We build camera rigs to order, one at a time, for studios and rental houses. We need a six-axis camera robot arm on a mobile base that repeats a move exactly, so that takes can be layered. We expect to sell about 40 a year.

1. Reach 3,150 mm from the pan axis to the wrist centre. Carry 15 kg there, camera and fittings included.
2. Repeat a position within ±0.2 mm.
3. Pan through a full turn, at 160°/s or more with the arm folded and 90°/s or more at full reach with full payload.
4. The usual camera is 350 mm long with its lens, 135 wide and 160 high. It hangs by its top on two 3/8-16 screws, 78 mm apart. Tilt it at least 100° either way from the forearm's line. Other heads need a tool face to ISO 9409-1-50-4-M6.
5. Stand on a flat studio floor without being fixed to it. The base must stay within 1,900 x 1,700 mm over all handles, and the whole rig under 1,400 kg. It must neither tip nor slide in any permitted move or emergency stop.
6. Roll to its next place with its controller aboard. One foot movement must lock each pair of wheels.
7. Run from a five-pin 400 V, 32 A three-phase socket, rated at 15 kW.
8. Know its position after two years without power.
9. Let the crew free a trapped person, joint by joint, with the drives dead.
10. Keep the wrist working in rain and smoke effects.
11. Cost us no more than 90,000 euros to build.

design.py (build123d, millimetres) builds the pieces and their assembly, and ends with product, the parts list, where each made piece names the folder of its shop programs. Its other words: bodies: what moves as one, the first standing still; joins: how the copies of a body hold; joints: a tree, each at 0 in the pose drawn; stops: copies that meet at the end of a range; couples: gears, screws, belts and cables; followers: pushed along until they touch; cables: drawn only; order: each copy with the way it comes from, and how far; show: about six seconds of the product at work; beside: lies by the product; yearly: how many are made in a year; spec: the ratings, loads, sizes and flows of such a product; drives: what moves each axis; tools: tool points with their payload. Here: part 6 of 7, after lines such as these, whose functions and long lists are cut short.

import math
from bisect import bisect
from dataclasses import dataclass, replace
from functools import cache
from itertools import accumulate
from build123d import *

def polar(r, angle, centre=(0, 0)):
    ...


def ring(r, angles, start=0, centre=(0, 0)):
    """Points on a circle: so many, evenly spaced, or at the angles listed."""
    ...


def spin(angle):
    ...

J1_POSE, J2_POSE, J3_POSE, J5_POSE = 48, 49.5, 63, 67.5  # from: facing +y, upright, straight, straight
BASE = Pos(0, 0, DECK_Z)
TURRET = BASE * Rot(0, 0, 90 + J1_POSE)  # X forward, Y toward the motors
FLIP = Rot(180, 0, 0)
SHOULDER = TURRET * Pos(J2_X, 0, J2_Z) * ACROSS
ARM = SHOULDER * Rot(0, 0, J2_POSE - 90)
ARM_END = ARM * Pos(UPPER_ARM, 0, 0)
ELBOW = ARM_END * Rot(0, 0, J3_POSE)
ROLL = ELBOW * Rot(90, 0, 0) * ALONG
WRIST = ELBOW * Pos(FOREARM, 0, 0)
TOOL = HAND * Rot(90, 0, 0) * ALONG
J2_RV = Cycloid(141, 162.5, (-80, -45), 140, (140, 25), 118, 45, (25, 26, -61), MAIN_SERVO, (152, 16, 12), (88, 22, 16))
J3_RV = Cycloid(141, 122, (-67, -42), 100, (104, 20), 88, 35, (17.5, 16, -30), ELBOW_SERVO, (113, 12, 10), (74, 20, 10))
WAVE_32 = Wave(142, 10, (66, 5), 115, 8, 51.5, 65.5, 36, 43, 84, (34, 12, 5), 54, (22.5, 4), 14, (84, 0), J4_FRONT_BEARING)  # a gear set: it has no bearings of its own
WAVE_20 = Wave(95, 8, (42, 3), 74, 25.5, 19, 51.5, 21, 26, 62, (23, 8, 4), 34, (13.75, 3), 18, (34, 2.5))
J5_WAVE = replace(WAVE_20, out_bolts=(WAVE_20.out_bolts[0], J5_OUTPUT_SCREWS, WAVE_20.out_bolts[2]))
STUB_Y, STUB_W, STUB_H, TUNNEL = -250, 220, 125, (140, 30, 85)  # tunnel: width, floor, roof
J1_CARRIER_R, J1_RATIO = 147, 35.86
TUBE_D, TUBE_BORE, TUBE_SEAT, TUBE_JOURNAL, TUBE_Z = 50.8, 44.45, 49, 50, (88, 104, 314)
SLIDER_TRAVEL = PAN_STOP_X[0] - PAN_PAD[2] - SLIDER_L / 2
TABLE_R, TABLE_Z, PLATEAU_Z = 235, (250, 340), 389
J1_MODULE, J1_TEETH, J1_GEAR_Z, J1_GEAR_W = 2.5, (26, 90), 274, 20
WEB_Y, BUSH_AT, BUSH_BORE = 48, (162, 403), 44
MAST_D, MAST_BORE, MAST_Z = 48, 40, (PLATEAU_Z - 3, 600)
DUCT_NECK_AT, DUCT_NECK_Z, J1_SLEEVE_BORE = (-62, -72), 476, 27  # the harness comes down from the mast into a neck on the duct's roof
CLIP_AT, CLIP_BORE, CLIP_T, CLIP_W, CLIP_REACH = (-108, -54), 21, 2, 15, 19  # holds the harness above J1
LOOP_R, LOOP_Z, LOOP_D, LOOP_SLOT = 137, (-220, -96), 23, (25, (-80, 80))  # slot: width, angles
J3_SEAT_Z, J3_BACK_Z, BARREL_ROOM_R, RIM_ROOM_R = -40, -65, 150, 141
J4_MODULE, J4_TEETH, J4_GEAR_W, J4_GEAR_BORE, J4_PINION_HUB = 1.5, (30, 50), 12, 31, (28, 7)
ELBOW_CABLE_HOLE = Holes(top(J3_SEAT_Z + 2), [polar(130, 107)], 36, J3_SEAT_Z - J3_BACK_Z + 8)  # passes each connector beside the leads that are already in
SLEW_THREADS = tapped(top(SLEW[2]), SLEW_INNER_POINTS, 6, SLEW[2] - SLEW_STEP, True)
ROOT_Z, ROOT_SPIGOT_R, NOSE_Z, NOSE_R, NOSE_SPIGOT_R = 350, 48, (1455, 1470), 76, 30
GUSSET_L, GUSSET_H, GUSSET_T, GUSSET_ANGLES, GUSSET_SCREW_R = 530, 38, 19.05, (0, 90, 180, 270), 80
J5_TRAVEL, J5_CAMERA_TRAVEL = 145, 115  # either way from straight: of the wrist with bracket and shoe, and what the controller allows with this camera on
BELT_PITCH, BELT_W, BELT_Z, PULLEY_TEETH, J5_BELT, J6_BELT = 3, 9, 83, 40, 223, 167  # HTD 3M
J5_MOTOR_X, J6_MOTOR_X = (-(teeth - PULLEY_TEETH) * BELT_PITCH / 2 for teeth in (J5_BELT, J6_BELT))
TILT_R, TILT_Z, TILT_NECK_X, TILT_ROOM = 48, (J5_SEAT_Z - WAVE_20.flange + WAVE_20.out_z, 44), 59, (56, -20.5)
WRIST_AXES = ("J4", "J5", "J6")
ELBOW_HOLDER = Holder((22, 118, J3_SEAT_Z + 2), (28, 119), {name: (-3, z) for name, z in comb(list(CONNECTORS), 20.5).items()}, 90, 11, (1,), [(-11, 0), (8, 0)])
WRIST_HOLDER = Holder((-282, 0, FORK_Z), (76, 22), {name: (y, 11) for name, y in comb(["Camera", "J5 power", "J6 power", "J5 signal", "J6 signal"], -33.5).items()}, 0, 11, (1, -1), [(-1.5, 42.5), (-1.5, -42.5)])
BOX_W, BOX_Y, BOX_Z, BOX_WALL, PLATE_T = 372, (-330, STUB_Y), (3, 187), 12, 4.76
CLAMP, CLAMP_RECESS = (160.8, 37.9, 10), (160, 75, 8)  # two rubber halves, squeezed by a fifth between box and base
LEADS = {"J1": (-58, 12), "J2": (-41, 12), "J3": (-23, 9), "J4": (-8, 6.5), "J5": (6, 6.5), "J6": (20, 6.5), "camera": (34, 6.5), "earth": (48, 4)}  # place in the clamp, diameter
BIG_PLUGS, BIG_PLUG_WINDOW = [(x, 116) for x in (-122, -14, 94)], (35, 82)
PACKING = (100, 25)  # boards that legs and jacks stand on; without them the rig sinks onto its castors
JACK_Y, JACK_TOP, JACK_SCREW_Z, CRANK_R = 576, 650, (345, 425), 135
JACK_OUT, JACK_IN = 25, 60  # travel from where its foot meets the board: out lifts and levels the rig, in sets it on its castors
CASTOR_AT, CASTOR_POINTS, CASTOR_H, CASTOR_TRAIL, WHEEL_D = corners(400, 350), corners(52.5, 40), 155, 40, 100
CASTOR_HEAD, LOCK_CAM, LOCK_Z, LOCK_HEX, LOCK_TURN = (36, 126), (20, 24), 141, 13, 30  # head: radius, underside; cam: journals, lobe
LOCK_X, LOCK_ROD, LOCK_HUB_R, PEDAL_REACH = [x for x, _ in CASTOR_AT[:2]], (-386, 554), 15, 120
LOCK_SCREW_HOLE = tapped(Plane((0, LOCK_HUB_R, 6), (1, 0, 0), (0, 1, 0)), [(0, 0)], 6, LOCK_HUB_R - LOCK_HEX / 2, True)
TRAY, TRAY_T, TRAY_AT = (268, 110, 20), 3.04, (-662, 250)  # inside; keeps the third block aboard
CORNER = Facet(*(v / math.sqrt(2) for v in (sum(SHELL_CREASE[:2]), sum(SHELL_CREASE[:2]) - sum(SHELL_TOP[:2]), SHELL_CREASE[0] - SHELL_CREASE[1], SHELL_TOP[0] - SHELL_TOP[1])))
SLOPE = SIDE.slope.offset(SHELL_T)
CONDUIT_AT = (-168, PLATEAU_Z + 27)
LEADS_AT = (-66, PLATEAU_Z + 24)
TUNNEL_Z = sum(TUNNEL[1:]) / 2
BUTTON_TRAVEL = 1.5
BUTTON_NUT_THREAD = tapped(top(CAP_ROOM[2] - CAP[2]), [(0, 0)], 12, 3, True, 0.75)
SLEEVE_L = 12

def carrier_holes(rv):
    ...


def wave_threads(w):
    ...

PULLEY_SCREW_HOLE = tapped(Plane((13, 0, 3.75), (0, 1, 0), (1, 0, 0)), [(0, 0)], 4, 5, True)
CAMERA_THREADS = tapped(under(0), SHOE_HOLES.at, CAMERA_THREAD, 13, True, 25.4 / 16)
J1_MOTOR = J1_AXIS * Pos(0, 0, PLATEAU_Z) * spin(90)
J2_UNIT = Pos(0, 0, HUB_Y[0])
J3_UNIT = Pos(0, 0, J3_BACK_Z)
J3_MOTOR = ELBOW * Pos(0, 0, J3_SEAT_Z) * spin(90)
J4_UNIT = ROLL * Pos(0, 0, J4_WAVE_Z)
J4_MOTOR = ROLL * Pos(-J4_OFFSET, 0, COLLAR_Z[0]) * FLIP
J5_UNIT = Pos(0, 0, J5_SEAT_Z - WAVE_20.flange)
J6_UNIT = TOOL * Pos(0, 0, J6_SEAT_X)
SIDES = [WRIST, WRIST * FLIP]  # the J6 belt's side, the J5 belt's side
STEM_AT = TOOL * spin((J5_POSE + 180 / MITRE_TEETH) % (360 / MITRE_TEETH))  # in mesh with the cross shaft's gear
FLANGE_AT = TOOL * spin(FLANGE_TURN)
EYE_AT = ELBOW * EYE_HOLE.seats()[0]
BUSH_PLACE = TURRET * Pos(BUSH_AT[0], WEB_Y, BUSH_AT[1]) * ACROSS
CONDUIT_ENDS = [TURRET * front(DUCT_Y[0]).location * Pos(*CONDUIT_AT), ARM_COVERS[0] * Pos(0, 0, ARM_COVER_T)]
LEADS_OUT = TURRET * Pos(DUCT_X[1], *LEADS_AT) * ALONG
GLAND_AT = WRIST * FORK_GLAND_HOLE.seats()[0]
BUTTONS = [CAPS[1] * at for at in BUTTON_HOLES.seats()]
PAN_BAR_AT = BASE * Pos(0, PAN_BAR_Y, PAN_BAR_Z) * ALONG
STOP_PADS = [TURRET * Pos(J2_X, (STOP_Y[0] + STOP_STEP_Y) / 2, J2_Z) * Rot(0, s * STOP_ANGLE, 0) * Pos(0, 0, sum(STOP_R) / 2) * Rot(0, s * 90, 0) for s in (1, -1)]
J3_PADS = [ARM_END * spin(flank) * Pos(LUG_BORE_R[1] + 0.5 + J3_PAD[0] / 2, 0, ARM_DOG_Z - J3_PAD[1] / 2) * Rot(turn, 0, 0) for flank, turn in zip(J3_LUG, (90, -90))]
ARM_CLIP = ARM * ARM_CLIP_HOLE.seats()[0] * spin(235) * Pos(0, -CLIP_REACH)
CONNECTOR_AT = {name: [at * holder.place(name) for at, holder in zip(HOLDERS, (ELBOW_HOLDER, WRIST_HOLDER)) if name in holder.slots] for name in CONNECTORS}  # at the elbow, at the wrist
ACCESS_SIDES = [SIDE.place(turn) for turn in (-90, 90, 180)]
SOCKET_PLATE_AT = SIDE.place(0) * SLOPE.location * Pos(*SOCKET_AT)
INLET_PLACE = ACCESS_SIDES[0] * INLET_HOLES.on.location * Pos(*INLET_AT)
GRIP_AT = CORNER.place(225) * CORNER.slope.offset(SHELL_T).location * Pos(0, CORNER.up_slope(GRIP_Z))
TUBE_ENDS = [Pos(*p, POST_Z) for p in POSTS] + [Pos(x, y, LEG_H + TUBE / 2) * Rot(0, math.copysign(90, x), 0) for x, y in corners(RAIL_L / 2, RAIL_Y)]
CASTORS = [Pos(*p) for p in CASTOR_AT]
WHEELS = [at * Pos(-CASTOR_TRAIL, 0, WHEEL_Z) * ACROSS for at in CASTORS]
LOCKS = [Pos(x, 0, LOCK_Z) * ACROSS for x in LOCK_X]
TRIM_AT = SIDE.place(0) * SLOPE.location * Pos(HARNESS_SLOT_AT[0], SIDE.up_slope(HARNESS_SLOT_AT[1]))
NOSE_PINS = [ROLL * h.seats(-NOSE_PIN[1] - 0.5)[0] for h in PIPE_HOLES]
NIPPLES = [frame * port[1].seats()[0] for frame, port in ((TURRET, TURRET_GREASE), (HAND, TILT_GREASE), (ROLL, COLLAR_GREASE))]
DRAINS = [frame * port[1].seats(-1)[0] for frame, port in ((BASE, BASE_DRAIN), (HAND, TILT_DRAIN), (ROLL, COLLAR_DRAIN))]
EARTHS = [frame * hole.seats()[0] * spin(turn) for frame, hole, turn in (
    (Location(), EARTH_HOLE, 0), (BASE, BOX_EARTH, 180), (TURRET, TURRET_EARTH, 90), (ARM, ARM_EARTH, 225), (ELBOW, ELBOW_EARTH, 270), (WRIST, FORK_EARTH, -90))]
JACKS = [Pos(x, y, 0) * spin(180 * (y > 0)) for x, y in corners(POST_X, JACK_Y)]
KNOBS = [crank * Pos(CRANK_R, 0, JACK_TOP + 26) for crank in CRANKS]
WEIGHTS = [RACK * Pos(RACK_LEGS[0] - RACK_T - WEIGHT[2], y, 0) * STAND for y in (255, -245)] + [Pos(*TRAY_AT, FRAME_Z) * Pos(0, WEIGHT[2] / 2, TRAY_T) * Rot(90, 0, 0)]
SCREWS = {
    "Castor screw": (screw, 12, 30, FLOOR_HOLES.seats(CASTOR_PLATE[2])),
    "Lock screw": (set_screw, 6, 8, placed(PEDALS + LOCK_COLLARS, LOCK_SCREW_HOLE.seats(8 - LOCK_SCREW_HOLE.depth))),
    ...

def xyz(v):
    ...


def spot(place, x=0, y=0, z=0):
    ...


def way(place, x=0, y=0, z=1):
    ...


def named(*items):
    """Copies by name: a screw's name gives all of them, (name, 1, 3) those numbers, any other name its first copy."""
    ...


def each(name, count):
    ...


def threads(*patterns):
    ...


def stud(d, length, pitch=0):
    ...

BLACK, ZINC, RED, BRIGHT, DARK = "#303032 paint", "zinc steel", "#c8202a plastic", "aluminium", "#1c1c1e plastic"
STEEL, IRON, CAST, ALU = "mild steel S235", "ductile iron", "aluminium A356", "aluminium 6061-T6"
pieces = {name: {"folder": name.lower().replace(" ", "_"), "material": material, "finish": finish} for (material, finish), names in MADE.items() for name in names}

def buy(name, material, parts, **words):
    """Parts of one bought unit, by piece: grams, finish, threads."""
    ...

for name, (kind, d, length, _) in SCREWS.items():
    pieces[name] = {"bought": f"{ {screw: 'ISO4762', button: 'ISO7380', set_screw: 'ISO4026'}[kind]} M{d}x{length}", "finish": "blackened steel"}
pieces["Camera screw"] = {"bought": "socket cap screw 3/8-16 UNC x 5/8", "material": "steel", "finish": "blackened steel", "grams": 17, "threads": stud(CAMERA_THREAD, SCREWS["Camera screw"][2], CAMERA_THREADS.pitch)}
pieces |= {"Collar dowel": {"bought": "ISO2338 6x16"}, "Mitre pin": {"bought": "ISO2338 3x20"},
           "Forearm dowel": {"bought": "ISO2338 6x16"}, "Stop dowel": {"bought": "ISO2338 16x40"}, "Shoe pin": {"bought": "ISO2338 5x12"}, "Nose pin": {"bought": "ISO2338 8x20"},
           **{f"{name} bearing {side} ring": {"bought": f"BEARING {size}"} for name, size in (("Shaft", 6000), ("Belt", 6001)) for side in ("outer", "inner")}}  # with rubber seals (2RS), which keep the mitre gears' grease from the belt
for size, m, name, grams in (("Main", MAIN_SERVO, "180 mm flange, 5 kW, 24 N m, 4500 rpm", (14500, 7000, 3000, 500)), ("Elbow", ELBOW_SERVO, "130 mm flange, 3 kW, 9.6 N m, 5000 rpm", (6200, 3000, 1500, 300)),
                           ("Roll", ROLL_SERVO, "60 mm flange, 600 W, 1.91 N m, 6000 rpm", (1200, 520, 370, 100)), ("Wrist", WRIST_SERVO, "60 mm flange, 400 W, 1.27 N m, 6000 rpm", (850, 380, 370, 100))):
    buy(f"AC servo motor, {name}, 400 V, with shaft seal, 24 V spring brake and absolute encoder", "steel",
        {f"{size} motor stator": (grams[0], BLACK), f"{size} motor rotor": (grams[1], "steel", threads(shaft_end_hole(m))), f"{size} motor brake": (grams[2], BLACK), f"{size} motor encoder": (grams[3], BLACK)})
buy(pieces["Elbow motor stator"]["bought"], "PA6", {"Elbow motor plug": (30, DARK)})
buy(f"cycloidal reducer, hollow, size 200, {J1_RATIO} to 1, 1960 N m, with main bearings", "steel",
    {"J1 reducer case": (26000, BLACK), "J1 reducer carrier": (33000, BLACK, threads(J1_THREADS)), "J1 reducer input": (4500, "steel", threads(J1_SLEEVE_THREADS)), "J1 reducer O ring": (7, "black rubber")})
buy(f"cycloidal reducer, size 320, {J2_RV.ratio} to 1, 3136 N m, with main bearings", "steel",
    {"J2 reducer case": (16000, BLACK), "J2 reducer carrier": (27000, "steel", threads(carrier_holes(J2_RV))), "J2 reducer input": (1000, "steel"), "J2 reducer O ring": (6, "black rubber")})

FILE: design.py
buy(f"cycloidal reducer, size 110, {J3_RV.ratio} to 1, 1078 N m, with main bearings", "steel",
    {"J3 reducer case": (5500, BLACK), "J3 reducer carrier": (11500, "steel", threads(carrier_holes(J3_RV))), "J3 reducer input": (400, "steel"), "J3 reducer O ring": (5, "black rubber")})
for axis in ("J1", "J2", "J3"):
    pieces[f"{axis} reducer O ring"]["material"] = "rubber NBR"
WAVE_RATIOS = {"J4": 50, "J5": 100, "J6": 50}
for axis, w, size, torque, grams in (("J4", WAVE_32, "gear set 32", 76, (1200, 450, 290)), ("J5", J5_WAVE, "size 20 with output pilot", 40, (938, 276, 120)), ("J6", WAVE_20, "size 20 with output pilot", 25, (938, 276, 120))):
    buy(f"strain wave reducer, hollow {size}, {WAVE_RATIOS[axis]} to 1, {torque} N m, bore {w.bore}", "steel",
        {f"{axis} reducer housing": (grams[0], "blackened steel"), f"{axis} reducer output": (grams[1], "steel", threads(wave_threads(w)[0])), f"{axis} reducer input": (grams[2], "steel", threads(wave_threads(w)[1]))})
buy("crossed roller slewing ring 101.6 x 196.85 x 22.2, preloaded, sealed both sides, 3200 N m static tilting moment", "steel",
    {"Slewing ring outer": (1900, "blackened steel"), "Slewing ring inner": (1350, "steel", threads(SLEW_THREADS))})
buy("thin section bearing 80 x 100 x 10, radial, sealed both sides, 15 kN", "steel", {"Support bearing outer ring": (70, "steel"), "Support bearing inner ring": (63, "steel")})
buy("deep groove ball bearing 61807, 35 x 47 x 7", "steel", {"J4 rear bearing outer ring": (19, "steel"), "J4 rear bearing inner ring": (10, "steel")})
buy("deep groove ball bearing 61808-2RZ, 40 x 52 x 7", "steel", {"J4 front bearing outer ring": (22, "steel"), "J4 front bearing inner ring": (11, "steel")})
buy("hardened diamond locating pin, ground steel, shank 12 m6 x 14, head 11.94 x 26", "steel", {"J3 dowel": (28, "steel")})
buy("parallel pin ISO 2338, 6 h8 x 12", "steel", {"Tool dowel": (2.7, "steel")})
buy("hardened washer ISO 7089, 10, 300 HV", "steel", {"J3 washer": (3.6, "blackened steel")})
buy("wave spring washer for bearing 6001, 27.6 x 23 x 0.3, 40 N", "spring steel", {"Wave washer": (0.4, "blackened steel")}, flexible=True)
buy("rotary shaft seal 50 x 72 x 8, type A, nbr", "rubber NBR", {"Large seal": (22, "black rubber")})
buy("rotary shaft seal 35 x 52 x 7, type A, nbr", "rubber NBR", {"Small seal": (12, "black rubber")})
buy("rotary shaft seal 28 x 40 x 7, type A, nbr", "rubber NBR", {"Collar seal": (7, "black rubber")})
buy("hard-chromed bar 25 f7, 42CrMo4 quenched and tempered, cut to 212", "steel", {"Pan stop bar": (815, "chrome")})
buy("bell-mouth cable bush for tube 2 x 1/8 inch", "PA6", {"Tube bush": (7, "white plastic")})
for axis, key in zip(WRIST_AXES, "ABC"):
    buy(f"latching power connector, 3 poles and leading earth, 600 V 9 A, key {key}, socket and plug", "PA6", {f"{axis} power {part}": (3, DARK) for part in ("socket", "plug")})
    buy(f"latching signal connector, 10 poles and screen, 50 V 3 A, key {key}, socket and plug", "PA6", {f"{axis} signal {part}": (3, "white plastic") for part in ("socket", "plug")})
buy("round push-pull connector 13 mm, 2 poles of 30 V 10 A and one 75 ohm coaxial contact, socket and plug", ALU, {f"Camera {part}": (5, BRIGHT) for part in ("socket", "plug")})
buy("panel push button 12 mm, momentary, flush, IP67, 24 V 2 A", "stainless steel 304",
    {"Release button body": (5, "steel", stud(12, 12, BUTTON_NUT_THREAD.pitch)), "Release button": (1, "steel"), "Release button nut": (1.3, "steel", threads(BUTTON_NUT_THREAD))})
buy("weld-on lashing eye, 28 mm, 1000 kg", "steel", {"Lashing eye": (120, BLACK)})
buy("weld-on bow handle 8 x 200", "steel", {"Grip": (105, BLACK)})
for axis, teeth in (("J5", J5_BELT), ("J6", J6_BELT)):
    buy(f"timing belt round-tooth 3 mm, 9 wide, endless, {teeth * BELT_PITCH} long", "rubber", {f"{axis} belt": (teeth // 14, "black rubber")})
buy("timing pulley HTD 3M, 40 teeth, bore 14 with keyway", ALU, {"Pulley": (38, BRIGHT, threads(PULLEY_SCREW_HOLE))})
buy("mitre gear, module 1.5, 20 teeth, bore 10, hardened", "steel", {"Mitre gear": (45, "steel")})
buy("parallel key DIN 6885 A 5 x 5 x 14", "steel", {"Key": (3, "steel")})
buy("eye bolt DIN580 M24, 1800 kg", "steel", {"Lifting eye": (800, BLACK, stud(24, 36))})
buy("grease nipple M6, DIN 71412 A", "steel", {"Grease nipple": (3, ZINC, stud(6, 5))})
buy("taper plug DIN 906 M8 x 1", "steel", {"Drain plug": (3, ZINC, stud(8, 8, 1))})
buy("cable gland M20 x 1.5, bore 14, with slit seal for a made-up lead", "PA6", {"Wrist gland": (9, DARK, stud(20, 8, 1.5)), "Gland seal": (2, "black rubber")})
pieces["Gland seal"]["material"] = "rubber NBR"
buy("snap-in swivel conduit fitting, 34 mm, for a 4 mm wall", "PA6", {"Duct fitting": (22, DARK)})
buy("snap-in swivel conduit fitting, 34 mm, for a 3 mm wall", "PA6", {"Arm fitting": (22, DARK)})
buy("ring terminal DIN 46234, 6 mm2, M6", "copper", {"Earth lug": (3, ZINC)})
buy("rubber grommet, hole 36, wall 4, bore 26", "rubber NBR", {"Duct grommet": (6, "black rubber")})
buy("rubber grommet, hole 36, wall 27, bore 26", "rubber NBR", {"Bush grommet": (17, "black rubber")})
buy("ribbed slit cable sleeve, hole 40, bore 27", "rubber NBR", {"Turret cable sleeve": (12, "black rubber")})
buy("ribbed slit cable sleeve, hole 36, bore 21", "rubber NBR", {"Elbow cable sleeve": (11, "black rubber")})
buy("ribbed slit cable sleeve, hole 40, bore 17", "rubber NBR", {"Wrist cable sleeve": (17, "black rubber")})
buy("cable clamp DIN 3016, 21 x 15, rubber lined, M6", "steel", {"Harness clip": (14, ZINC)})
buy("edge trim for 6 mm plate, cut to length", "rubber EPDM", {"Edge trim": (9, "black rubber")})
buy("spacer sleeve 3.2 x 6 x 6", "PA6", {"Board spacer": (0.2, "white plastic")})
buy("heavy-duty connector 16B, modular, 690 V 70 A, housing and hood", "aluminium A380", {"Harness socket": (220, ZINC), "Harness plug": (330, ZINC)})
buy("round connector M16, 8 pins, with its plug", "brass C360", {"Round connector": (45, "chrome", stud(16, 12, 1))})
buy("heavy-duty connector 6B with lid, 250 V 16 A", "aluminium A380", {"Service socket": (160, ZINC)})
buy("CEE inlet 32 A, 400 V, 5 pins, with coupler and cord grip", "PA6", {"Mains inlet": (520, RED)})
buy("top-wind trailer jack, lead screw 4 mm, 1000 kg, with rubber-soled foot", "steel", {"Jack tube": (2600, ZINC), "Jack leg": (2400, ZINC), "Jack sole": (28, "black rubber"), "Jack crank": (900, ZINC), "Jack knob": (40, RED)})
pieces["Jack sole"]["material"] = "rubber NBR"
buy("heavy swivel castor with central total lock for a 13 hexagon rod, top plate 135 x 110, 100 x 50 cast nylon, 700 kg", "steel",
    {"Castor plate": (1700, ZINC), "Castor cam": (110, ZINC), "Castor fork": (800, ZINC), "Castor wheel": (380, DARK)})
buy(f"bright hexagon bar {LOCK_HEX}, C45, cut to {LOCK_ROD[1] - LOCK_ROD[0]}", "steel", {"Lock rod": (1080, ZINC)})
buy("rocking pedal for central-lock castors, 13 hexagon bore", "steel", {"Lock pedal": (600, ZINC, threads(LOCK_SCREW_HOLE))})
buy("shaft collar, 13 hexagon bore, 30 x 12", "steel", {"Lock collar": (50, ZINC, threads(LOCK_SCREW_HOLE))})
buy("snap-in blank for a 36 x 28 cut-out", "PA6", {"Socket blank": (5, DARK)})
buy("robot controller, six servo amplifiers, 3 x 400 V 15 kVA, 25 A breaker, fused 24 V and 12 V supplies, safety unit with safely limited speed and position and category 1 stop, brake-release key with 24 V 1.2 Ah battery and a contactor that shorts the J2 and J3 motors, fans", "steel",
    {"Controller": (17000, "#c9b88f paint"), "Amplifiers": (22200, BRIGHT), "Controller panel": (1200, DARK), "Controller filter": (250, "#4a4640 paint"), "Controller vent": (60, DARK), "Breaker": (40, DARK), "Stop button": (40, RED), "Key switch": (13, "chrome"),
     "Pendant plug": (90, DARK)})
buy("teach pendant 24 V with enabling switch and emergency stop", "ABS", {"Pendant": (1400, "#b9b39f plastic"), "Pendant stop button": (40, RED)})
buy("wireless video receiver 12 V with battery", "ABS", {"Video unit": (750, RED)})
buy("5 inch monitor 12 V on an articulated arm, M6 stud", ALU, {"Monitor arm": (320, DARK, stud(6, 9)), "Monitor": (260, DARK), "Monitor screen": (30, "#8fa0a0 plastic")})
buy("cinema camera with lens", ALU, {"Camera": (4500, DARK, threads(CAMERA_THREADS))})


def earth(k):
    return ("Earth lug", k), ("Earth screw", k)


def mated(holder, *parts):
    """A holder's sockets or plugs."""
    return [(f"{name} {part}", 1 + (holder is WRIST_HOLDER)) for name in holder.slots for part in parts]


SERVO = ("stator", "brake", "encoder")
bodies = {
    "frame": named("Base"),
    "pan stop": named("Pan stop slider"),
    "turret": named("Turret", "J1 reducer carrier", each("Large seal", 2), *(each(f"Main motor {p}", 2) for p in SERVO), "Cable bush", "Zero dog", "Stop block", each("Stop pad", 2), each("Stop dowel", 2),
                    "Cable duct", "Harness mast", each("Turret cable sleeve", 2), "Duct fitting", "Duct grommet", "Bush grommet", "Grease nipple", "Harness clip", ("Clip screw", 1), *earth(3), "J2 reducer carrier",
                    "J1 carrier bolt", "J1 motor bolt", "Dog screw", "Duct screw", "Mast screw, thread lock", "Stop bolt", "J2 carrier bolt", "J2 motor bolt"),
    "J1 input": named("J1 reducer input", "J1 gear", "J1 gear screw"),
    "J1 rotor": named("Main motor rotor", "J1 pinion", "J1 pinion screw"),
    "J2 rotor": named(("Main motor rotor", 2), "J2 reducer input", "J2 input screw"),
    "upper arm": named("Upper arm", "J2 reducer case", "J2 reducer O ring", "J3 reducer case", "J3 reducer O ring", "Shoulder cover", "Elbow cover", "Arm fitting", "Harness guide", ("Harness clip", 2), each("Elbow stop pad", 2), *earth(4),
                       "J2 case bolt", "J3 case bolt", "Arm cover screw", "Guide screw", ("Clip screw", 2)),
    "elbow": named("Elbow housing", "J3 reducer carrier", "Small seal", *(f"{m} motor {p}" for m in ("Elbow", "Roll") for p in SERVO), "Elbow motor plug", "Dome", "Lifting eye", "Collar", each("Collar dowel", 2), "Collar seal",
                   "J4 reducer housing", "Slewing ring outer", ("Grease nipple", 3), ("Drain plug", 3), "Elbow cable sleeve", "Elbow plug holder", *mated(ELBOW_HOLDER, "socket", "plug"), *earth(5),
                   "J4 rear bearing outer ring", each("J3 dowel", 2), each("J3 washer", 12), "J3 carrier bolt", "J3 motor screw", "Dome screw", "Lip screw", "Ball plug", "Collar screw", "J4 motor screw", "J4 flange screw", "Slew outer screw", ("Holder screw", 1, 2)),
    "J3 rotor": named("Elbow motor rotor", "J3 reducer input", "J3 input screw"),
    "J4 input": named("J4 reducer input", "J4 gear", "J4 rear bearing inner ring", "J4 front bearing inner ring", "J4 gear screw"),
    "J4 rotor": named("Roll motor rotor", "J4 pinion", "J4 pinion screw"),
    "forearm": named("Forearm tube", "J4 reducer output", "Slewing ring inner", "Forearm hub", "Cable liner", "Root flange", each("Gusset", 4), "Nose flange", each("Forearm dowel", 2), "Wrist fork", "Wrist gland",
                     each("Wrist gasket", 2), each("Wrist cover", 2), each("Motor plate", 2), *(each(f"Wrist motor {p}", 2) for p in SERVO), "J5 belt", "J6 belt", "J5 reducer housing", "Support bearing outer ring",
                     "Bearing keeper", "Wrist cable sleeve", "Wrist plug holder", *mated(WRIST_HOLDER, "socket", "plug"), *earth(6), "J4 front bearing outer ring", each("Nose pin", 2), "Gland seal",
                     "Gusset screw", "Keeper screw", "J4 output screw", "Slew inner screw", "Root screw", "Nose screw",
                     "J5 flange screw", "Wrist motor screw", "Motor plate screw", "Wrist cover screw", "Port screw", ("Holder screw", 3, 4)),
    "J5 input": named("J5 reducer input", "J5 pulley", "J5 pulley screw"),
    "J5 rotor": named("Wrist motor rotor", "Pulley", ("Pulley screw", 1)),
    "J6 rotor": named(("Wrist motor rotor", 2), ("Pulley", 2), ("Pulley screw", 2)),
    "hand": named("Tilting body", "J5 reducer output", "Trunnion", "Bearing spacer", "Support bearing inner ring", "Shaft bearing outer ring", "Belt bearing outer ring", "Wave washer", "J6 reducer housing", ("Grease nipple", 2), ("Drain plug", 2),
                  "J5 output screw", "Trunnion screw", "J6 flange screw"),
    "cross shaft": named("Cross shaft", "Key", "Mitre gear", "Mitre pin", "Shaft bearing inner ring", "Belt bearing inner ring", ("Pulley", 3), ("Pulley screw", 3)),
    "J6 input": named("J6 reducer input", "Bevel stem", ("Mitre gear", 2), ("Mitre pin", 2), "Stem screw"),
    "flange": named("Tool flange", "J6 reducer output", "Tool dowel", "Camera bracket", "Camera shoe", "Shoe pin", "Camera", "J6 output screw", "Bracket screw", "Shoe screw", "Camera screw"),
}


def hinge(name, on, moves, place, travel=None, **words):
    return {"name": name, "type": "hinge", "on": on, "moves": moves, "at": spot(place), "axis": way(place), **({"range": travel} if travel else {}), **words}


def geared(follows, drive, ratio, between, **words):
    return {"follows": follows, "drive": drive, **({"ratio": ratio} if ratio else {}), "between": named(*between), **words}


# Ranges of the arm: J1 +-180, J2 140 forward and 105 back from upright, J3 135 up and 155 down from straight, J4 and J6 +-360, J5 +-145.
# The controller sets them, and keeps the arm from floor, pedestal and camera. J1, J2 and J3 have padded hard stops two to five degrees further on.
# Flange, bracket and shoe clear the fork over all of J5's range, at any J6. Each camera is entered with its mass and its own soft limits for J5, which the safety unit watches.
# The mastering gauges enter with J1, J4, J5 and J6 at 0, J2 level forward, and J3 71 up from straight. With 0.012 of play at each pin, they fix J1 to J3 within 0.01 degrees, J4 and J5 within 0.02, and J6 within 0.05.
joints = [
    hinge("J1", "frame", "turret", TURRET * Pos(0, 0, TABLE_Z[0]), [-180 - J1_POSE, 180 - J1_POSE]),
    hinge("J2", "turret", "upper arm", SHOULDER * J2_UNIT, [-105 - J2_POSE, 140 - J2_POSE]),
    hinge("J3", "upper arm", "elbow", ELBOW * J3_UNIT, [-135 - J3_POSE, 155 - J3_POSE]),
    hinge("J4", "elbow", "forearm", J4_UNIT, [-360, 360]),
    hinge("J5", "forearm", "hand", WRIST, [-J5_TRAVEL - J5_POSE, J5_TRAVEL - J5_POSE]),
    hinge("J6", "hand", "flange", J6_UNIT, [-360, 360]),
    hinge("J1 input", "turret", "J1 input", TURRET * Pos(0, 0, J1_GEAR_Z)),
    hinge("J1 rotor", "turret", "J1 rotor", J1_MOTOR),
    hinge("J2 rotor", "turret", "J2 rotor", SHOULDER),
    hinge("J3 rotor", "elbow", "J3 rotor", J3_MOTOR),
    hinge("J4 input", "elbow", "J4 input", J4_UNIT),
    hinge("J4 rotor", "elbow", "J4 rotor", J4_MOTOR * FLIP),
    hinge("J5 input", "forearm", "J5 input", WRIST * J5_UNIT),
    hinge("J5 rotor", "forearm", "J5 rotor", WRIST * Pos(J5_MOTOR_X, 0, 0)),
    hinge("J6 input", "hand", "J6 input", J6_UNIT),
    hinge("cross shaft", "hand", "cross shaft", WRIST * Pos(0, 0, TILT_Z[1])),
    hinge("J6 rotor", "forearm", "J6 rotor", WRIST * Pos(J6_MOTOR_X, 0, 0)),
    {"name": "pan stop", "type": "slide", "on": "frame", "moves": "pan stop", "at": spot(PAN_BAR_AT), "axis": way(PAN_BAR_AT), "range": [-SLIDER_TRAVEL, SLIDER_TRAVEL]},
]
couples = [
    geared("J1 input", "J1", -J1_RATIO, ["J1 reducer input", "J1 reducer carrier"], unit=True),
    geared("J1 rotor", "J1 input", -J1_TEETH[1] / J1_TEETH[0], ["J1 pinion", "J1 gear"]),
    geared("J2 rotor", "J2", J2_RV.ratio, ["J2 reducer input", "J2 reducer case"], unit=True),
    geared("J3 rotor", "J3", -J3_RV.ratio, ["J3 reducer input", "J3 reducer carrier"], unit=True),
    geared("J4 input", "J4", -WAVE_RATIOS["J4"], ["J4 reducer input", "J4 reducer output"], unit=True),
    geared("J4 rotor", "J4 input", -J4_TEETH[1] / J4_TEETH[0], ["J4 pinion", "J4 gear"]),
    geared("J5 input", "J5", -WAVE_RATIOS["J5"], ["J5 reducer input", "J5 reducer output"], unit=True),
    geared("J5 rotor", "J5 input", 0, ["Pulley", "J5 pulley"], belt="J5 belt-1"),
    geared("J6 input", "J6", -WAVE_RATIOS["J6"], ["J6 reducer input", "J6 reducer output"], unit=True),
    geared("cross shaft", "J6 input", -1, ["Mitre gear", ("Mitre gear", 2)]),
    geared("J6 rotor", "cross shaft", 0, [("Pulley", 2), ("Pulley", 3)], belt="J6 belt-1"),
]
stops = [{"joint": "pan stop", "at": at, "between": named("Pan stop slider", ("Pan stop pad", k))} for k, at in ((1, SLIDER_TRAVEL), (2, -SLIDER_TRAVEL))]
followers = [{"joint": "pan stop", "between": named("Pan stop slider", "Zero dog"), "pushed": True}]
for k, at in enumerate(BUTTONS, 1):
    bodies[f"release {k}"] = named(("Release button", k))
    joints.append({"name": f"release {k}", "type": "slide", "on": "frame", "moves": f"release {k}", "at": spot(at), "axis": way(at, z=-1), "range": [0, BUTTON_TRAVEL]})
JACK_LEAD = 4
for k, (lock, cams) in enumerate(zip(LOCKS, ((1, 4), (2, 3))), 1):
    bodies[f"castor lock {k}"] = named(("Lock rod", k), ("Castor cam", *cams), ("Lock pedal", k), ("Lock collar", k), ("Lock screw", k, k + 2))
    joints.append(hinge(f"castor lock {k}", "frame", f"castor lock {k}", lock * Pos(0, 0, CASTOR_AT[0][1]), [0, LOCK_TURN], holds_by=named(("Castor cam", k), ("Castor plate", k))))
# To move the rig: fold the arm, tread the two pedals that lock the castors, jack it up, draw the legs' packing, and wind the jacks in until it stands on its castors, with the legs 16 clear of the floor.
for k, (jack, knob, castor, wheel) in enumerate(zip(JACKS, KNOBS, CASTORS, WHEELS), 1):
    bodies |= {f"jack leg {k}": named(("Jack leg", k), ("Jack sole", k)), f"jack crank {k}": named(("Jack crank", k)), f"jack knob {k}": named(("Jack knob", k)), f"board {k}": named(("Packing", k + 4), ("Packing mat", k + 4)),
               f"castor {k}": named(("Castor fork", k)), f"wheel {k}": named(("Castor wheel", k))}
    joints += [hinge(f"jack crank {k}", "frame", f"jack crank {k}", jack * Pos(0, 0, JACK_TOP), [-360 * JACK_OUT / JACK_LEAD, 360 * JACK_IN / JACK_LEAD], holds_by=named(("Jack crank", k), ("Jack leg", k))),
               hinge(f"jack knob {k}", f"jack crank {k}", f"jack knob {k}", knob),
               {"name": f"jack leg {k}", "type": "slide", "on": "frame", "moves": f"jack leg {k}", "at": spot(jack, z=300), "axis": [0, 0, 1], "range": [-JACK_OUT, JACK_IN]},
               {"name": f"board {k}", "type": "slide", "on": "frame", "moves": f"board {k}", "at": spot(jack), "axis": way(jack, 0, -1, 0), "range": [0, 2 * PACKING[0]], "loose": True},
               hinge(f"castor {k}", "frame", f"castor {k}", castor * Pos(0, 0, CASTOR_HEAD[1] - 6)), hinge(f"wheel {k}", f"castor {k}", f"wheel {k}", wheel)]
    couples.append(geared(f"jack leg {k}", f"jack crank {k}", JACK_LEAD / 360, [("Jack leg", k), ("Jack crank", k)], unit=True))
    stops += [{"joint": f"jack leg {k}", "at": at, "between": named(("Jack leg", k), ("Jack tube", k))} for at in (-JACK_OUT, JACK_IN)]

# Rated and peak torque: the motor through its gearing, or what the reducer bears if that is less. The rated torque holds the arm, the rest up to the peak speeds it up.
# With its payload the rig weighs 1,220 kg, and on its jacks it tips sideways at 6,800 N m. Full reach asks 2,750 at rest, and would ask 8,200 in a pan at J1's full speed.
# So the speeds listed are those of the folded arm. The controller checks each move against the rig's masses: weight, centrifugal force and speeding up or braking together
# stay under 4,500 N m, and a stop by the brakes alone under 5,500. Stretched out, that caps J1 at 105 deg/s and J2 at 120; the safety unit watches these caps, and stops the arm above them.
# In every move the controller also holds J1 under 2,000 N m, so that the ends of the upper arm's harness slot don't tire.
# The rubber soles (friction 0.6, on a radius of 890) hold 6,300 N m against J1's peak of 4,900.
drives = [{"joint": axis, "by": named((f"{motor} motor stator", k), (f"{motor} motor rotor", k)), "rated": rated, "peak": peak, "speed": speed, "brake": True} for axis, motor, k, rated, peak, speed in (
    ("J1", "Main", 1, 1960, 4900, 180), ("J2", "Main", 2, 3000, 7800, 180), ("J3", "Elbow", 1, 1050, 2700, 200), ("J4", "Roll", 1, 74, 200, 410), ("J5", "Wrist", 1, 40, 82, 360), ("J6", "Wrist", 2, 25, 56, 610))]
drives[5]["with"] = "J5"


def joined(how, *pairs):
    return [[a, b, how] for first, second in pairs for a in named(first) for b in named(second)]


PANELS = ["Bay panel", "Mains panel", each("Side panel", 2), each("Corner panel", 4)]
AROUND, RAIL_OF = ["Bay panel", "Side panel", ("Side panel", 2), "Mains panel"], ("Lock rail", "Lock rail", "Rail", "Rail")
joins = [
    # MIG fillet welds on the steel, TIG on the forearm's gussets
    *joined("weld", *((part, rail) for part in (each("Cross tube", 4), "Floor plate") for rail in ("Lock rail", "Rail")), (each("Column", 4), "Floor plate"), (each("Column", 4), "Deck"), (each("Column", 4), "Bay hood"), ("Shelf", "Bay hood"),
            ("Bay panel", "Bay hood"), ("Push bar", ("Post", 2, 3)), (("Push bar", 2), ("Post", 1, 4)), ("Ballast rack", ("Post", 2, 3)), ("Ballast tray", ("Cross tube", 1, 2)), ("Grip", ("Corner panel", 3)),
            *((panel, plate) for panel in PANELS for plate in ("Floor plate", "Deck")),
            (("Corner plate", 2, 3), ("Cross tube", 1, 2)), (("Corner plate", 1, 4), ("Cross tube", 3, 4)),
            *(((part, k), rail) for part in ("Leg", "Post", "Lashing eye", "Corner plate") for k, rail in enumerate(RAIL_OF, 1)), *((("Foot pad", k), ("Leg", k)) for k in range(1, 5)), *((("Ballast handle", k), ("Ballast", k)) for k in (1, 2, 3)),
            *((("Corner panel", k), panel) for k in range(1, 5) for panel in (AROUND[k - 1], AROUND[k % 4])),
            *((("Tube cap", k), ("Post", k)) for k in range(1, 5)), *((("Tube cap", k), rail) for k, rail in enumerate(RAIL_OF, 5)),
            (each("Gusset", 4), "Forearm tube")),
    *joined("rests", (("Ballast", 1, 2), "Ballast rack"), (("Ballast", 3), "Ballast tray")),
    *joined("rests", *((("Packing", k), ("Foot sole", k)) for k in range(1, 5))),  # the rig's weight lies on the packing, and that on the floor
    *joined("rests", ("Video unit", "Bay hood")),  # on hook-and-loop tape
    *joined("glue", *(((sole, k), (foot, k)) for sole, foot in (("Foot sole", "Foot pad"), ("Jack sole", "Jack leg")) for k in range(1, 5)),
            *((("Packing mat", k), ("Packing", k)) for k in range(1, 9)), (each("Stop pad", 2), "Stop block"), (each("Pan stop pad", 2), "Pan stop bracket"), (each("Elbow stop pad", 2), "Upper arm"),
            ("Root flange", "Forearm tube"), ("Nose flange", "Forearm tube"), ("Tool dowel", "Camera bracket")),
    *joined("press", ("Cable tube", "Base"), ("Cable bush", "Turret"), (each("Large seal", 2), "Turret"), ("Small seal", "Elbow housing"), (each("Collar dowel", 2), "Elbow housing"),
            (each("Tube bush", 2), "Cable tube"), (each("Stop dowel", 2), "Turret"), ("Collar seal", "Collar"), ("Cable liner", "Forearm hub"), ("Forearm dowel", "Forearm hub"), (("Forearm dowel", 2), "Wrist fork"),
            ("Shoe pin", "Camera shoe"), ("Support bearing inner ring", "Trunnion"), (each("J3 dowel", 2), "Elbow housing"), (each("Nose pin", 2), "Nose flange"),
            ("Slewing ring outer", "Collar"), ("Forearm hub", "Slewing ring inner"), ("J4 rear bearing inner ring", "J4 gear"), ("J4 front bearing inner ring", "J4 reducer input"),
            ("Shaft bearing inner ring", "Cross shaft"), ("Belt bearing inner ring", "Cross shaft"), ("Mitre pin", "Cross shaft"), (("Mitre pin", 2), "Bevel stem"), ("Key", "Cross shaft"),
            ("Turret cable sleeve", "Harness mast"), (("Turret cable sleeve", 2), "Cable duct"), ("Elbow cable sleeve", "Elbow housing"), ("Wrist cable sleeve", "Nose flange")),
    *joined("snap", ("Duct fitting", "Cable duct"), ("Arm fitting", "Shoulder cover"), (each("Socket blank", 3), "Socket plate"),
            *((socket, f"{place} plug holder") for place, holder in (("Elbow", ELBOW_HOLDER), ("Wrist", WRIST_HOLDER)) for socket in mated(holder, "socket"))),
]


def put(*items, at=Location(), to=(0, 0, 1), travel=300):
    """A step of the order: the copies come in from the side `to` of the frame `at`."""
    return {"put": [c for item in items for c in ([item] if isinstance(item, str) and item[0] == "@" else named(item))], "from": way(at, *to), "travel": travel}


def lead_in(*items, at, moves):
    """A step of the order with several straight moves in the frame `at`, from the copies' place outward."""
    return {"put": named(*items), "path": [xyz((at * Pos(*move)).position - at.position) for move in moves]}


def drive_in(*names, only=None, travel=0):
    """Steps that drive screws home, one for each way that they point."""
    steps = {}
    for name in names:
        for k, at in enumerate(SCREWS[name][3], 1):
            if only is None or k in only:
                steps.setdefault((name, *way(at)), {"put": [], "from": way(at), "travel": travel or SCREWS[name][2] + 5})["put"].append(f"{name}-{k}")
    return list(steps.values())


def drive_beside(name, axis):
    """Steps for screws that lie along a tube: each is brought in from the side, then driven."""
    _, _, length, seats = SCREWS[name]
    outward = lambda at: (at.position - (axis * Pos(0, 0, (axis.inverse() * at).position.Z)).position).normalized()
    return [{"put": [f"{name}-{k}"], "path": [xyz(Vector(way(at)) * (length + 5)), xyz(outward(at) * 150)]} for k, at in enumerate(seats, 1)]


def group(name, *steps):
    return {"group": name, "steps": list(steps)}


def earthed(k):
    return [put(("Earth lug", k), at=EARTHS[k - 1]), *drive_in("Earth screw", only=[k])]


def motor(size, k=1):
    return [(f"{size} motor {part}", k) for part in (*SERVO, "rotor")]


def bearing(name):
    return [f"{name} bearing {side} ring" for side in ("outer", "inner")]


def reducer(axis):
    return [f"{axis} reducer {part}" for part in (("case", "carrier", "O ring") if axis < "J4" else ("housing", "output", "input"))]


BELOW, BACK, FRONT = (0, 0, -1), (0, 1, 0), (0, -1, 0)
PLUG_WAY = [(15, 0, 0), (0, 0, 200)]
# The frame is painted once it is welded. The harness is laid in as each link goes on. It is made up beforehand, in three lengths that plug together at elbow and wrist.
# Their leads are drawn in one by one, with their connectors on: J3's plug of 20 and sockets of 17 across corners pass the elbow's hole of 36, those sockets the liner's 24, and the camera's plug of 13 the gland's 14.
# Sleeves, conduit, spiral guard and the gland's seal are slit, and close round the leads afterwards.
order = [
    # Chassis and pedestal
    put("Lock rail"), put(each("Cross tube", 4)), put("Rail", to=FRONT), put(each("Corner plate", 4)), put(each("Leg", 4), to=BELOW), put(each("Foot pad", 4), to=BELOW),
    put("Floor plate"), put(each("Column", 4)), group("bay", put("Bay hood"), put("Shelf", to=BELOW)), put("@bay", travel=600), put("Deck"),
    put("Bay panel", to=FRONT), *(put(panel, at=at, to=FRONT) for panel, at in zip(("Mains panel", "Side panel", ("Side panel", 2)), ACCESS_SIDES)),
    *(put(("Corner panel", k), at=CORNER.place(90 * k - 45), to=FRONT) for k in range(1, 5)), put("Grip", at=GRIP_AT), put("Ballast tray"), put(each("Lashing eye", 4)),
    put(each("Post", 4)), put(each("Push bar", 2)), put("Ballast rack"), *(put(("Tube cap", k), at=end) for k, end in enumerate(TUBE_ENDS, 1)), put("Edge trim", at=TRIM_AT),
    put(each("Castor plate", 4), each("Castor fork", 4), each("Castor wheel", 4), each("Castor cam", 4), to=BELOW), *drive_in("Castor screw"),
    put(each("Lock collar", 2), to=BELOW), put(each("Lock rod", 2), to=BACK, travel=1000), put(each("Lock pedal", 2), to=BACK), *drive_in("Lock screw"),
    *(put(*((f"Jack {part}", k) for part in ("tube", "leg", "sole", "crank", "knob")), at=jack, to=FRONT) for k, jack in enumerate(JACKS, 1)), *drive_in("Jack screw"),
    put(each("Foot sole", 4), to=BELOW), put(each("Packing", 8), to=BELOW), put(each("Packing mat", 8), to=BELOW),
    put("Controller", "Amplifiers", "Controller panel", "Controller filter", "Controller vent", "Breaker", "Stop button", "Key switch", "Pendant plug", to=FRONT, travel=700), *drive_in("Controller screw"),
    put("Mains inlet", at=INLET_PLACE), *drive_in("Inlet screw", travel=400), put("Earth lug", travel=700), *drive_in("Earth screw", only=[1], travel=700),
    put("Socket plate", at=SOCKET_PLATE_AT), *drive_in("Socket plate screw"), put("Service socket", at=SOCKET_PLATE_AT), *drive_in("Socket screw"),
    put(each("Socket blank", 3), at=SOCKET_PLATE_AT), put("Face cover", at=ACCESS_SIDES[0] * SLOPE.location, travel=40), *drive_in("Face cover screw"),
    put("Deck cover"), *drive_in("Deck cover screw"),
    # Base and J1
    put("Base"), *drive_in("Foot bolt"), put("Drain plug", at=DRAINS[0]), group("cable tube", put("Cable tube"), put("Tube bush"), put(("Tube bush", 2), to=BELOW)), put("@cable tube"),
    put(*reducer("J1"), "J1 reducer input"), *drive_in("J1 case bolt"), put("J1 gear"), *drive_in("J1 gear screw"),
    put("Pan stop bracket"), *drive_in("Pan stop bolt"), put(each("Pan stop pad", 2), "Pan stop slider"), put("Pan stop bar", at=PAN_BAR_AT), *drive_in("Pan bar screw"),
    group("connector box", put("Connector box"), put("Harness clamp", to=BACK), put(("Harness clamp", 2), to=BACK), *earthed(2)), put("@connector box", to=FRONT), *drive_in("Box screw"),
    put(each("Board spacer", 4)), put("Encoder battery board"), *drive_in("Board screw", only=range(1, 5)), put(each("Cap gasket", 2)),
    group("brake cap", put("Brake cap"), put(each("Release button body", 6), each("Release button", 6)), put(each("Release button nut", 6), to=BELOW),
          put(("Board spacer", 5, 6, 7, 8), to=BELOW), put("Brake release board", to=BELOW), *drive_in("Board screw", only=range(5, 9))),  # the buttons' tabs stay open beside the board, for the iron
    put("Battery cap"), put("@brake cap"), *drive_in("Cap screw"),
    put("Connector plate", to=FRONT), *drive_in("Connector plate screw"), put(each("Harness socket", 3), each("Harness plug", 3), to=FRONT), *drive_in("Connector screw"), put(each("Round connector", 4), to=FRONT),
    group("turret", put("Turret"), put("Large seal", to=BELOW), put(("Large seal", 2), at=SHOULDER), put("Cable bush", at=BUSH_PLACE), put("Zero dog", to=BELOW), *drive_in("Dog screw"), put("Grease nipple"), put(each("Stop dowel", 2))),
    put("@turret"), *drive_in("J1 carrier bolt"),
    # With J1 at 0, the leads are drawn up side by side, untwisted and untied. The mast is slid over them, its sleeve is closed at their marks, and it goes in under the hub from behind.
    group("mast", put("Harness mast"), put("Turret cable sleeve")), {"put": ["@mast"], "path": [[0, 0, PLATEAU_Z - MAST_Z[0] + 0.5], xyz(Vector(way(TURRET, -1, 0, 0)) * 300)]}, *drive_in("Mast screw, thread lock"),
    group("J1 motor", put(*motor("Main")), put("J1 pinion", to=BELOW), *drive_in("J1 pinion screw")), put("@J1 motor", travel=600), *drive_in("J1 motor bolt"),

    put("Harness clip"), *drive_in("Clip screw", only=[1]), *earthed(3), put("Cable duct"), *drive_in("Duct screw"), put(("Turret cable sleeve", 2)), put("Duct fitting", at=CONDUIT_ENDS[0]), put("Duct grommet", at=LEADS_OUT, travel=400), put("Bush grommet", at=BUSH_PLACE),
    # Upper arm and J2
    group("upper arm", put("Upper arm"), lead_in(("Harness clip", 2), ("Earth lug", 4), at=ARM, moves=[(0, 0, 2), (60, 0, 0), (0, 0, 300)]), *drive_in("Clip screw", only=[2], travel=150), *drive_in("Earth screw", only=[4], travel=150),
          put(*reducer("J2"), at=ARM), *drive_in("J2 case bolt"), put(*reducer("J3"), at=ARM), *drive_in("J3 case bolt"), put("Harness guide", at=ARM), *drive_in("Guide screw"),
          *(put(("Elbow stop pad", k), at=at, travel=60) for k, at in enumerate(J3_PADS, 1)),
          put("Shoulder cover", at=ARM, to=BELOW), *drive_in("Arm cover screw", only=range(1, 7)), put("Arm fitting", at=CONDUIT_ENDS[1])),
    put("@upper arm", at=ARM, to=BELOW), *drive_in("J2 carrier bolt"),
    group("J2 motor", put(*motor("Main", 2)), put("J2 reducer input", at=SHOULDER, to=BELOW), *drive_in("J2 input screw", travel=80)), put("@J2 motor", at=SHOULDER), *drive_in("J2 motor bolt"),
    group("stop block", put("Stop block"), *(put(("Stop pad", k), at=at) for k, at in enumerate(STOP_PADS, 1))), put("@stop block"), *drive_in("Stop bolt"),
    # Elbow, J3 and J4
    group("elbow", put("Elbow housing"), put(each("J3 dowel", 2), at=ELBOW, to=BELOW), put("Small seal", at=ELBOW), put(each("Collar dowel", 2), at=ROLL), put("Lifting eye", at=EYE_AT), *drive_in("Ball plug"), *earthed(5),
          put("Elbow plug holder", at=ELBOW), *drive_in("Holder screw", only=[1, 2], travel=150)),
    put("@elbow", at=ELBOW), put(each("J3 washer", 12), at=ELBOW), *drive_in("J3 carrier bolt"),
    lead_in("Elbow cable sleeve", at=ELBOW, moves=[(0, 0, 14), (0, -25, 0), (0, 0, 200)]), lead_in(*mated(ELBOW_HOLDER, "socket"), at=ELBOW, moves=[(0, -22, 0), (0, 0, 200)]), put("Elbow cover", at=ARM, to=BELOW), *drive_in("Arm cover screw", only=range(7, 13)),
    group("J3 motor", put(*motor("Elbow")), put("J3 reducer input", at=ELBOW, to=BELOW), *drive_in("J3 input screw", travel=90)), put("@J3 motor", at=ELBOW), *drive_in("J3 motor screw"),
    lead_in("Elbow motor plug", at=ELBOW, moves=[(0, 0, -12), (-40, 20, 0), (0, 0, 250)]),
    group("collar", put("Collar"), put("Collar seal", at=ROLL), put(("Grease nipple", 3), at=NIPPLES[2]), put(("Drain plug", 3), at=DRAINS[2]),
          group("J4 motor", put(*motor("Roll")), put("J4 pinion", at=ROLL), *drive_in("J4 pinion screw")), put("@J4 motor", at=J4_MOTOR), *drive_in("J4 motor screw")),
    put("@collar", at=ROLL), *drive_in("Collar screw"),
    group("J4 unit", put(*reducer("J4")), put("J4 gear", at=ROLL, to=BELOW), *drive_in("J4 gear screw"), put(*bearing("J4 rear"), at=ROLL, to=BELOW), put(*bearing("J4 front"), at=ROLL)),
    put("@J4 unit", at=ROLL), *drive_in("J4 flange screw"),
    put("Slewing ring outer", "Slewing ring inner", at=ROLL), *drive_in("Slew outer screw"),
    put("Forearm hub", at=ROLL), *drive_in("Slew inner screw", "J4 output screw"), put("Cable liner", "Forearm dowel", at=ROLL),
    # Forearm
    group("forearm", put("Forearm tube"), *(put(("Gusset", k), at=ROLL * spin(a), to=(1, 0, 0)) for k, a in enumerate(GUSSET_ANGLES, 1)), put("Root flange", at=ROLL, to=BELOW), put("Nose flange", at=ROLL),
          *(put(("Nose pin", k), at=at) for k, at in enumerate(NOSE_PINS, 1)), *drive_in("Gusset screw")),  # the gussets' ends are bedded in the epoxy, and screwed once it has set
    put("@forearm", at=ROLL), *drive_beside("Root screw", ROLL), put("Wrist cable sleeve", at=ROLL),
    lead_in(*mated(ELBOW_HOLDER, "plug"), at=ELBOW, moves=PLUG_WAY), put("Dome", at=ELBOW), *drive_in("Dome screw", "Lip screw"),
    # Wrist
    group("wrist", put("Wrist fork"), put("Wrist gland", at=GLAND_AT), put(("Forearm dowel", 2), at=ROLL, to=BELOW),
          group("tilting body", put("Tilting body"), put(("Grease nipple", 2), at=NIPPLES[1]), put(("Drain plug", 2), at=DRAINS[1])), put("@tilting body", at=WRIST, to=(1, 0, 0)),
          put(*reducer("J5"), at=SIDES[1]), *drive_in("J5 output screw"), put("J5 pulley", at=SIDES[1]), *drive_in("J5 pulley screw"),
          put("Bearing spacer", at=WRIST), put(*bearing("Support"), at=WRIST), put("Bearing keeper", at=WRIST), *drive_in("Keeper screw"), *earthed(6),
          group("trunnion", put("Trunnion"), put("Wave washer", at=WRIST), group("cross shaft", put("Cross shaft"), put(*bearing("Belt"), at=WRIST, to=BELOW)), put("@cross shaft", at=WRIST),
                put(*bearing("Shaft"), at=WRIST, to=BELOW),  # with a tube on its inner ring, while the shaft's far end stands on the press's table
                put("Mitre gear", at=WRIST, to=BELOW), put("Mitre pin", at=WRIST, to=FRONT), put("Key", at=WRIST, to=(1, 0, 0))),
          put("@trunnion", at=WRIST), *drive_in("Trunnion screw", "J5 flange screw"),  # the reducer is tightened last, where the support bearing has centred it
          group("J6 unit", put(*reducer("J6")), put("Bevel stem", at=TOOL, to=BELOW), *drive_in("Stem screw"), put(("Mitre gear", 2), at=TOOL, to=BELOW), put(("Mitre pin", 2), at=STEM_AT, to=FRONT)),
          put("@J6 unit", at=TOOL), *drive_in("J6 flange screw"),
          *(step for k, side in ((1, SIDES[1]), (2, SIDES[0])) for step in (
              group(f"J{k + 4} motor", put(("Motor plate", k)), put(*motor("Wrist", k), at=side, to=BELOW), *drive_in("Wrist motor screw", only=range(4 * k - 3, 4 * k + 1)), put(("Pulley", k), at=side), *drive_in("Pulley screw", only=[k])),
              put(f"@J{k + 4} motor", at=side))),
          put(("Pulley", 3), at=WRIST), *drive_in("Pulley screw", only=[3]),
          {"put": named("J5 belt", "J6 belt"), "in_place": "wound"},  # endless: slipped over the pulleys while the motors are slid forward
          *drive_in("Motor plate screw"), put("Wrist plug holder", at=WRIST), *drive_in("Holder screw", only=[3, 4])),
    put("@wrist", at=ROLL), *drive_beside("Nose screw", ROLL), put(*mated(WRIST_HOLDER, "socket"), at=WRIST), lead_in(*mated(WRIST_HOLDER, "plug"), at=WRIST, moves=PLUG_WAY), put("Gland seal", at=GLAND_AT),
    *(put((part, k), at=side) for part in ("Wrist gasket", "Wrist cover") for k, side in enumerate(SIDES, 1)), *drive_in("Wrist cover screw", "Port screw"),
    put("Tool flange", at=TOOL), *drive_in("J6 output screw"), group("camera bracket", put("Camera bracket"), put("Tool dowel", at=TOOL, to=BELOW)), put("@camera bracket", at=TOOL), *drive_in("Bracket screw"),
    group("camera", put("Camera"), put("Camera shoe", at=TOOL, to=BELOW), *drive_in("Camera screw"), put("Shoe pin", at=TOOL, to=BELOW)), put("@camera", at=FLANGE_AT, to=(1, 0, 0)), *drive_in("Shoe screw"),
    # Covers, ballast and what stands by
    *({"put": named(("Access panel", k)), "path": [xyz(Vector(way(at * SLOPE.location)) * 60), xyz(Vector(way(at * SLOPE.location, 0, 1, 1)) * 500)]} for k, at in enumerate(ACCESS_SIDES, 1)), *drive_in("Access screw"),
    put("Monitor arm", "Monitor", "Monitor screen", travel=20), put("Video unit", to=FRONT), put("Pendant", "Pendant stop button"),
    *(group(f"ballast {k}", put(("Ballast", k)), put(("Ballast handle", k), at=at, to=BACK)) for k, at in enumerate(WEIGHTS, 1)),
    put("@ballast 1", at=WEIGHTS[0], to=BACK), put("@ballast 2", at=WEIGHTS[1], to=BACK), {"put": ["@ballast 3"], "path": [[0, 0, TRAY[2] + 2], [-400, 0, 0]]},
]


def via(body, place, *points):
    return [(body, (place * Pos(*p)).position) for p in points]


def headings(route):
    points = [p for _, p in route]
    ways = [(b - a).normalized() for a, b in zip(points, points[1:])]
    spans = [(b - a).length for a, b in zip(points, points[1:])]
    return [ways[0], *((a * q + b * p).normalized() for a, b, p, q in zip(ways, ways[1:], spans, spans[1:])), ways[-1]]


def strand(route, r, angle):
    """One cable of a loom: it keeps its place beside the loom's middle line."""
    out, side = [], Vector(0.6, 0.8, 0.01)
    for (body, p), ahead in zip(route, headings(route)):
        side = (side - ahead * side.dot(ahead)).normalized()
        u, v = polar(r, angle)
        out.append((body, p + side * u + ahead.cross(side) * v))
    return out


def cable(d, *routes, finish="black rubber"):
    route = [stop for part in routes for stop in part]
    return {"d": d, "finish": finish, "through": [[body, xyz(p), xyz(ahead)] for (body, p), ahead in zip(route, headings(route))]}


def at_socket(k, up=0):
    x, z = BIG_PLUGS[k]
    return via("frame", BASE, (x, BOX_Y[0] + 7, z + up), (x * 0.95, BOX_Y[0] + 20, z + up - 6))


def through_clamp(lead):
    x = LEADS[lead][0]
    return via("frame", BASE, (1.15 * x, STUB_Y - 36, TUNNEL_Z + 12), (x, STUB_Y - CLAMP[2] - 2, TUNNEL_Z), (x, STUB_Y + 6, TUNNEL_Z))


def at_lug(body, k):
    """Into an earth terminal's barrel."""
    return via(body, EARTHS[k - 1], (0, -32, 6), (0, -20, 3))


def at_elbow_socket(name):
    return via("elbow", CONNECTOR_AT[name][0], (-12, -8, -55), (-1, -2, -35), (0, 0, -14))


def at_wrist_socket(name, fork=""):
    """`fork`: the connector on whose lead this one starts."""
    y, start = (WRIST_HOLDER.slots[n][0] for n in (name, fork or name))
    return via("forearm", WRIST, (-326, start / 3, 18), (-320, (start + y) / 3, 48)) + via("forearm", CONNECTOR_AT[name][1], (0, -6, -30), (0, 0, -14))


def from_plug(body, name):
    return via(body, CONNECTOR_AT[name][body == "forearm"], (0, 0, 12), (0, 0, 20))


def signal_tails(axis):
    """A lead forks before each pair of connectors. These are its low-voltage tails at the elbow: up to the socket, and on from the plug, to J4's encoder or back into the sleeve."""
    name = f"{axis} signal"
    high = ELBOW_HOLDER.at[2] + ELBOW_HOLDER.slots[name][1]
    onward = [(89, 60, 8), (88, 10, 0), (88, -32, 0)] if axis == "J4" else [(98, 64, 12), (116, 38, 6)]
    return (cable(TAIL_D, stages(axis)[2][-1:], via("elbow", ELBOW, (-36, 123, high - 34), (-27, 120, high - 9)), via("elbow", CONNECTOR_AT[name][0], (0, 0, -28), (0, 0, -14))),
            cable(TAIL_D, from_plug("elbow", name), via("elbow", ELBOW, (60, 109, high - 9), (80, 93, high / 2), *onward)))


def coil(turns):
    """Spare cable, hung in loops from the origin."""
    return [(-(95 + 2 * k) * math.sin(k * math.pi / 4), -1.5 * k, -(205 + 2 * k) * (1 - math.cos(k * math.pi / 4))) for k in range(8 * turns + 1)]


WORLD = Location()
# All eight leads are torsion cables for 360 degrees a metre either way. From the clamp in the connector box to the mast's top they lie loose and greased, and the bend in the base gives what the twist takes up.
# The sleeves in mast and duct squeeze them, with neutral silicone in the gaps, so the arch between the two stands still on the turret
BASE_BEND_R, TWIST_Z = 46, (70, MAST_Z[1] - SLEEVE_L)
ARCH_R, ARCH_AZIMUTH = math.hypot(*DUCT_NECK_AT) / 2, math.degrees(math.atan2(*DUCT_NECK_AT[::-1]))
ARCH = [(*polar(r, ARCH_AZIMUTH), z) for r, z in ring(ARCH_R, range(180, -1, -30), centre=(ARCH_R, MAST_Z[1] + 2))]
UP_J1 = (via("frame", BASE, (0, -150, 48), (0, -70, 27), *((0, *p) for p in ring(BASE_BEND_R, (-90, -60, -30, 0), centre=(-BASE_BEND_R, TWIST_Z[0]))), (0, 0, TUBE_Z[0]))
         + via("turret", TURRET, (0, 0, TWIST_Z[1]), *ARCH, *((*DUCT_NECK_AT, z) for z in (TWIST_Z[1], DUCT_NECK_Z, DUCT_NECK_Z - SLEEVE_L))))
IN_CLIP = via("turret", TURRET, (-69, -64, 429), (-80, -58, 411), *((CLIP_AT[0] + x, CLIP_AT[1], PLATEAU_Z + CLIP_T + CLIP_BORE / 2) for x in (CLIP_W / 2, -12)))
CONDUIT = via("turret", TURRET, (CONDUIT_AT[0], -112, CONDUIT_AT[1]), (CONDUIT_AT[0], -140, CONDUIT_AT[1]), (-172, -235, 424), (-110, -360, 485), (30, -455, 590), (128, -405, 668)) + via("upper arm", ARM, (0, 0, -290), (0, 0, -262))
ALONG_ARM = via("turret", TURRET, (-155, -70, 410)) + CONDUIT + via("upper arm", ARM, (12, 0, -220), (60, 4, -198), (300, 48, -192), (560, 54, -192), (790, 36, -198), (900, 2, -208), (975, -6, -216))
IN_ARM_CLIP = via("upper arm", ARM_CLIP, (40, -3, 15), *((x, 0, CLIP_T + CLIP_BORE / 2) for x in (12, -12)))
# The loop's bend rolls half as far as J3 turns. Its radius is 62, and 7.5 diameters or more for each lead; a spiral guard holds the leads together.
FOLD_AT, FOLD_R = 21 + J3_POSE / 2, (LOOP_Z[1] - LOOP_Z[0]) / 2
FOLD = [(*polar(LOOP_R, FOLD_AT - math.degrees(FOLD_R * math.sin(t) / LOOP_R)), sum(LOOP_Z) / 2 - FOLD_R * math.cos(t)) for t in (k * math.pi / 6 for k in range(7))]
ROUND_J3 = (via("upper arm", ARM_END, *((*polar(r, a), LOOP_Z[0]) for r, a in ((111, 132), (126, 113), (LOOP_R, 95), (LOOP_R, 74))), *FOLD[:4]) + via("elbow", ARM_END, *FOLD[4:])
            + via("elbow", ELBOW, *((*polar(LOOP_R, a), LOOP_Z[1] - sag) for a, sag in ((10, 0), (32, 1), (54, 5), (74, 8)))))
UP_ELBOW = via("elbow", ELBOW, (*polar(136, 90), -103), (*polar(135, 102), -91), *((*ELBOW_CABLE_HOLE.at[0], z) for z in (J3_BACK_Z - 1, J3_SEAT_Z + 2)))
TO_SNOUT = via("elbow", ELBOW, (74, 100, 15), (98, 64, 12))
TO_WRIST = TO_SNOUT + via("elbow", ELBOW, (128, 24, 4), (175, 2, 0), (205, 0, 0)) + via("forearm", ROLL, (0, 0, 400), (0, 0, 900), (0, 0, NOSE_Z[0]), (0, 0, NOSE_Z[1] + 22))
# The camera's lead hangs in a loop with 700 to spare, which is a turn of J6 either way round the camera
CAMERA_LOOP = via("forearm", WRIST, (-236, -60, 0), (-236, -88, 0), (-205, -160, -25), (-120, -170, -85), (-40, -60, -160), (20, 140, -200), (105, 330, -210), (195, 310, -190), (170, 130, -175))
TO_BUSH = via("turret", TURRET, (-14, *LEADS_AT), (0, *LEADS_AT), (60, -78, 412), (125, -76, 406), (158, -36, BUSH_AT[1]), (BUSH_AT[0], 10, BUSH_AT[1]), (BUSH_AT[0], 60, BUSH_AT[1]))
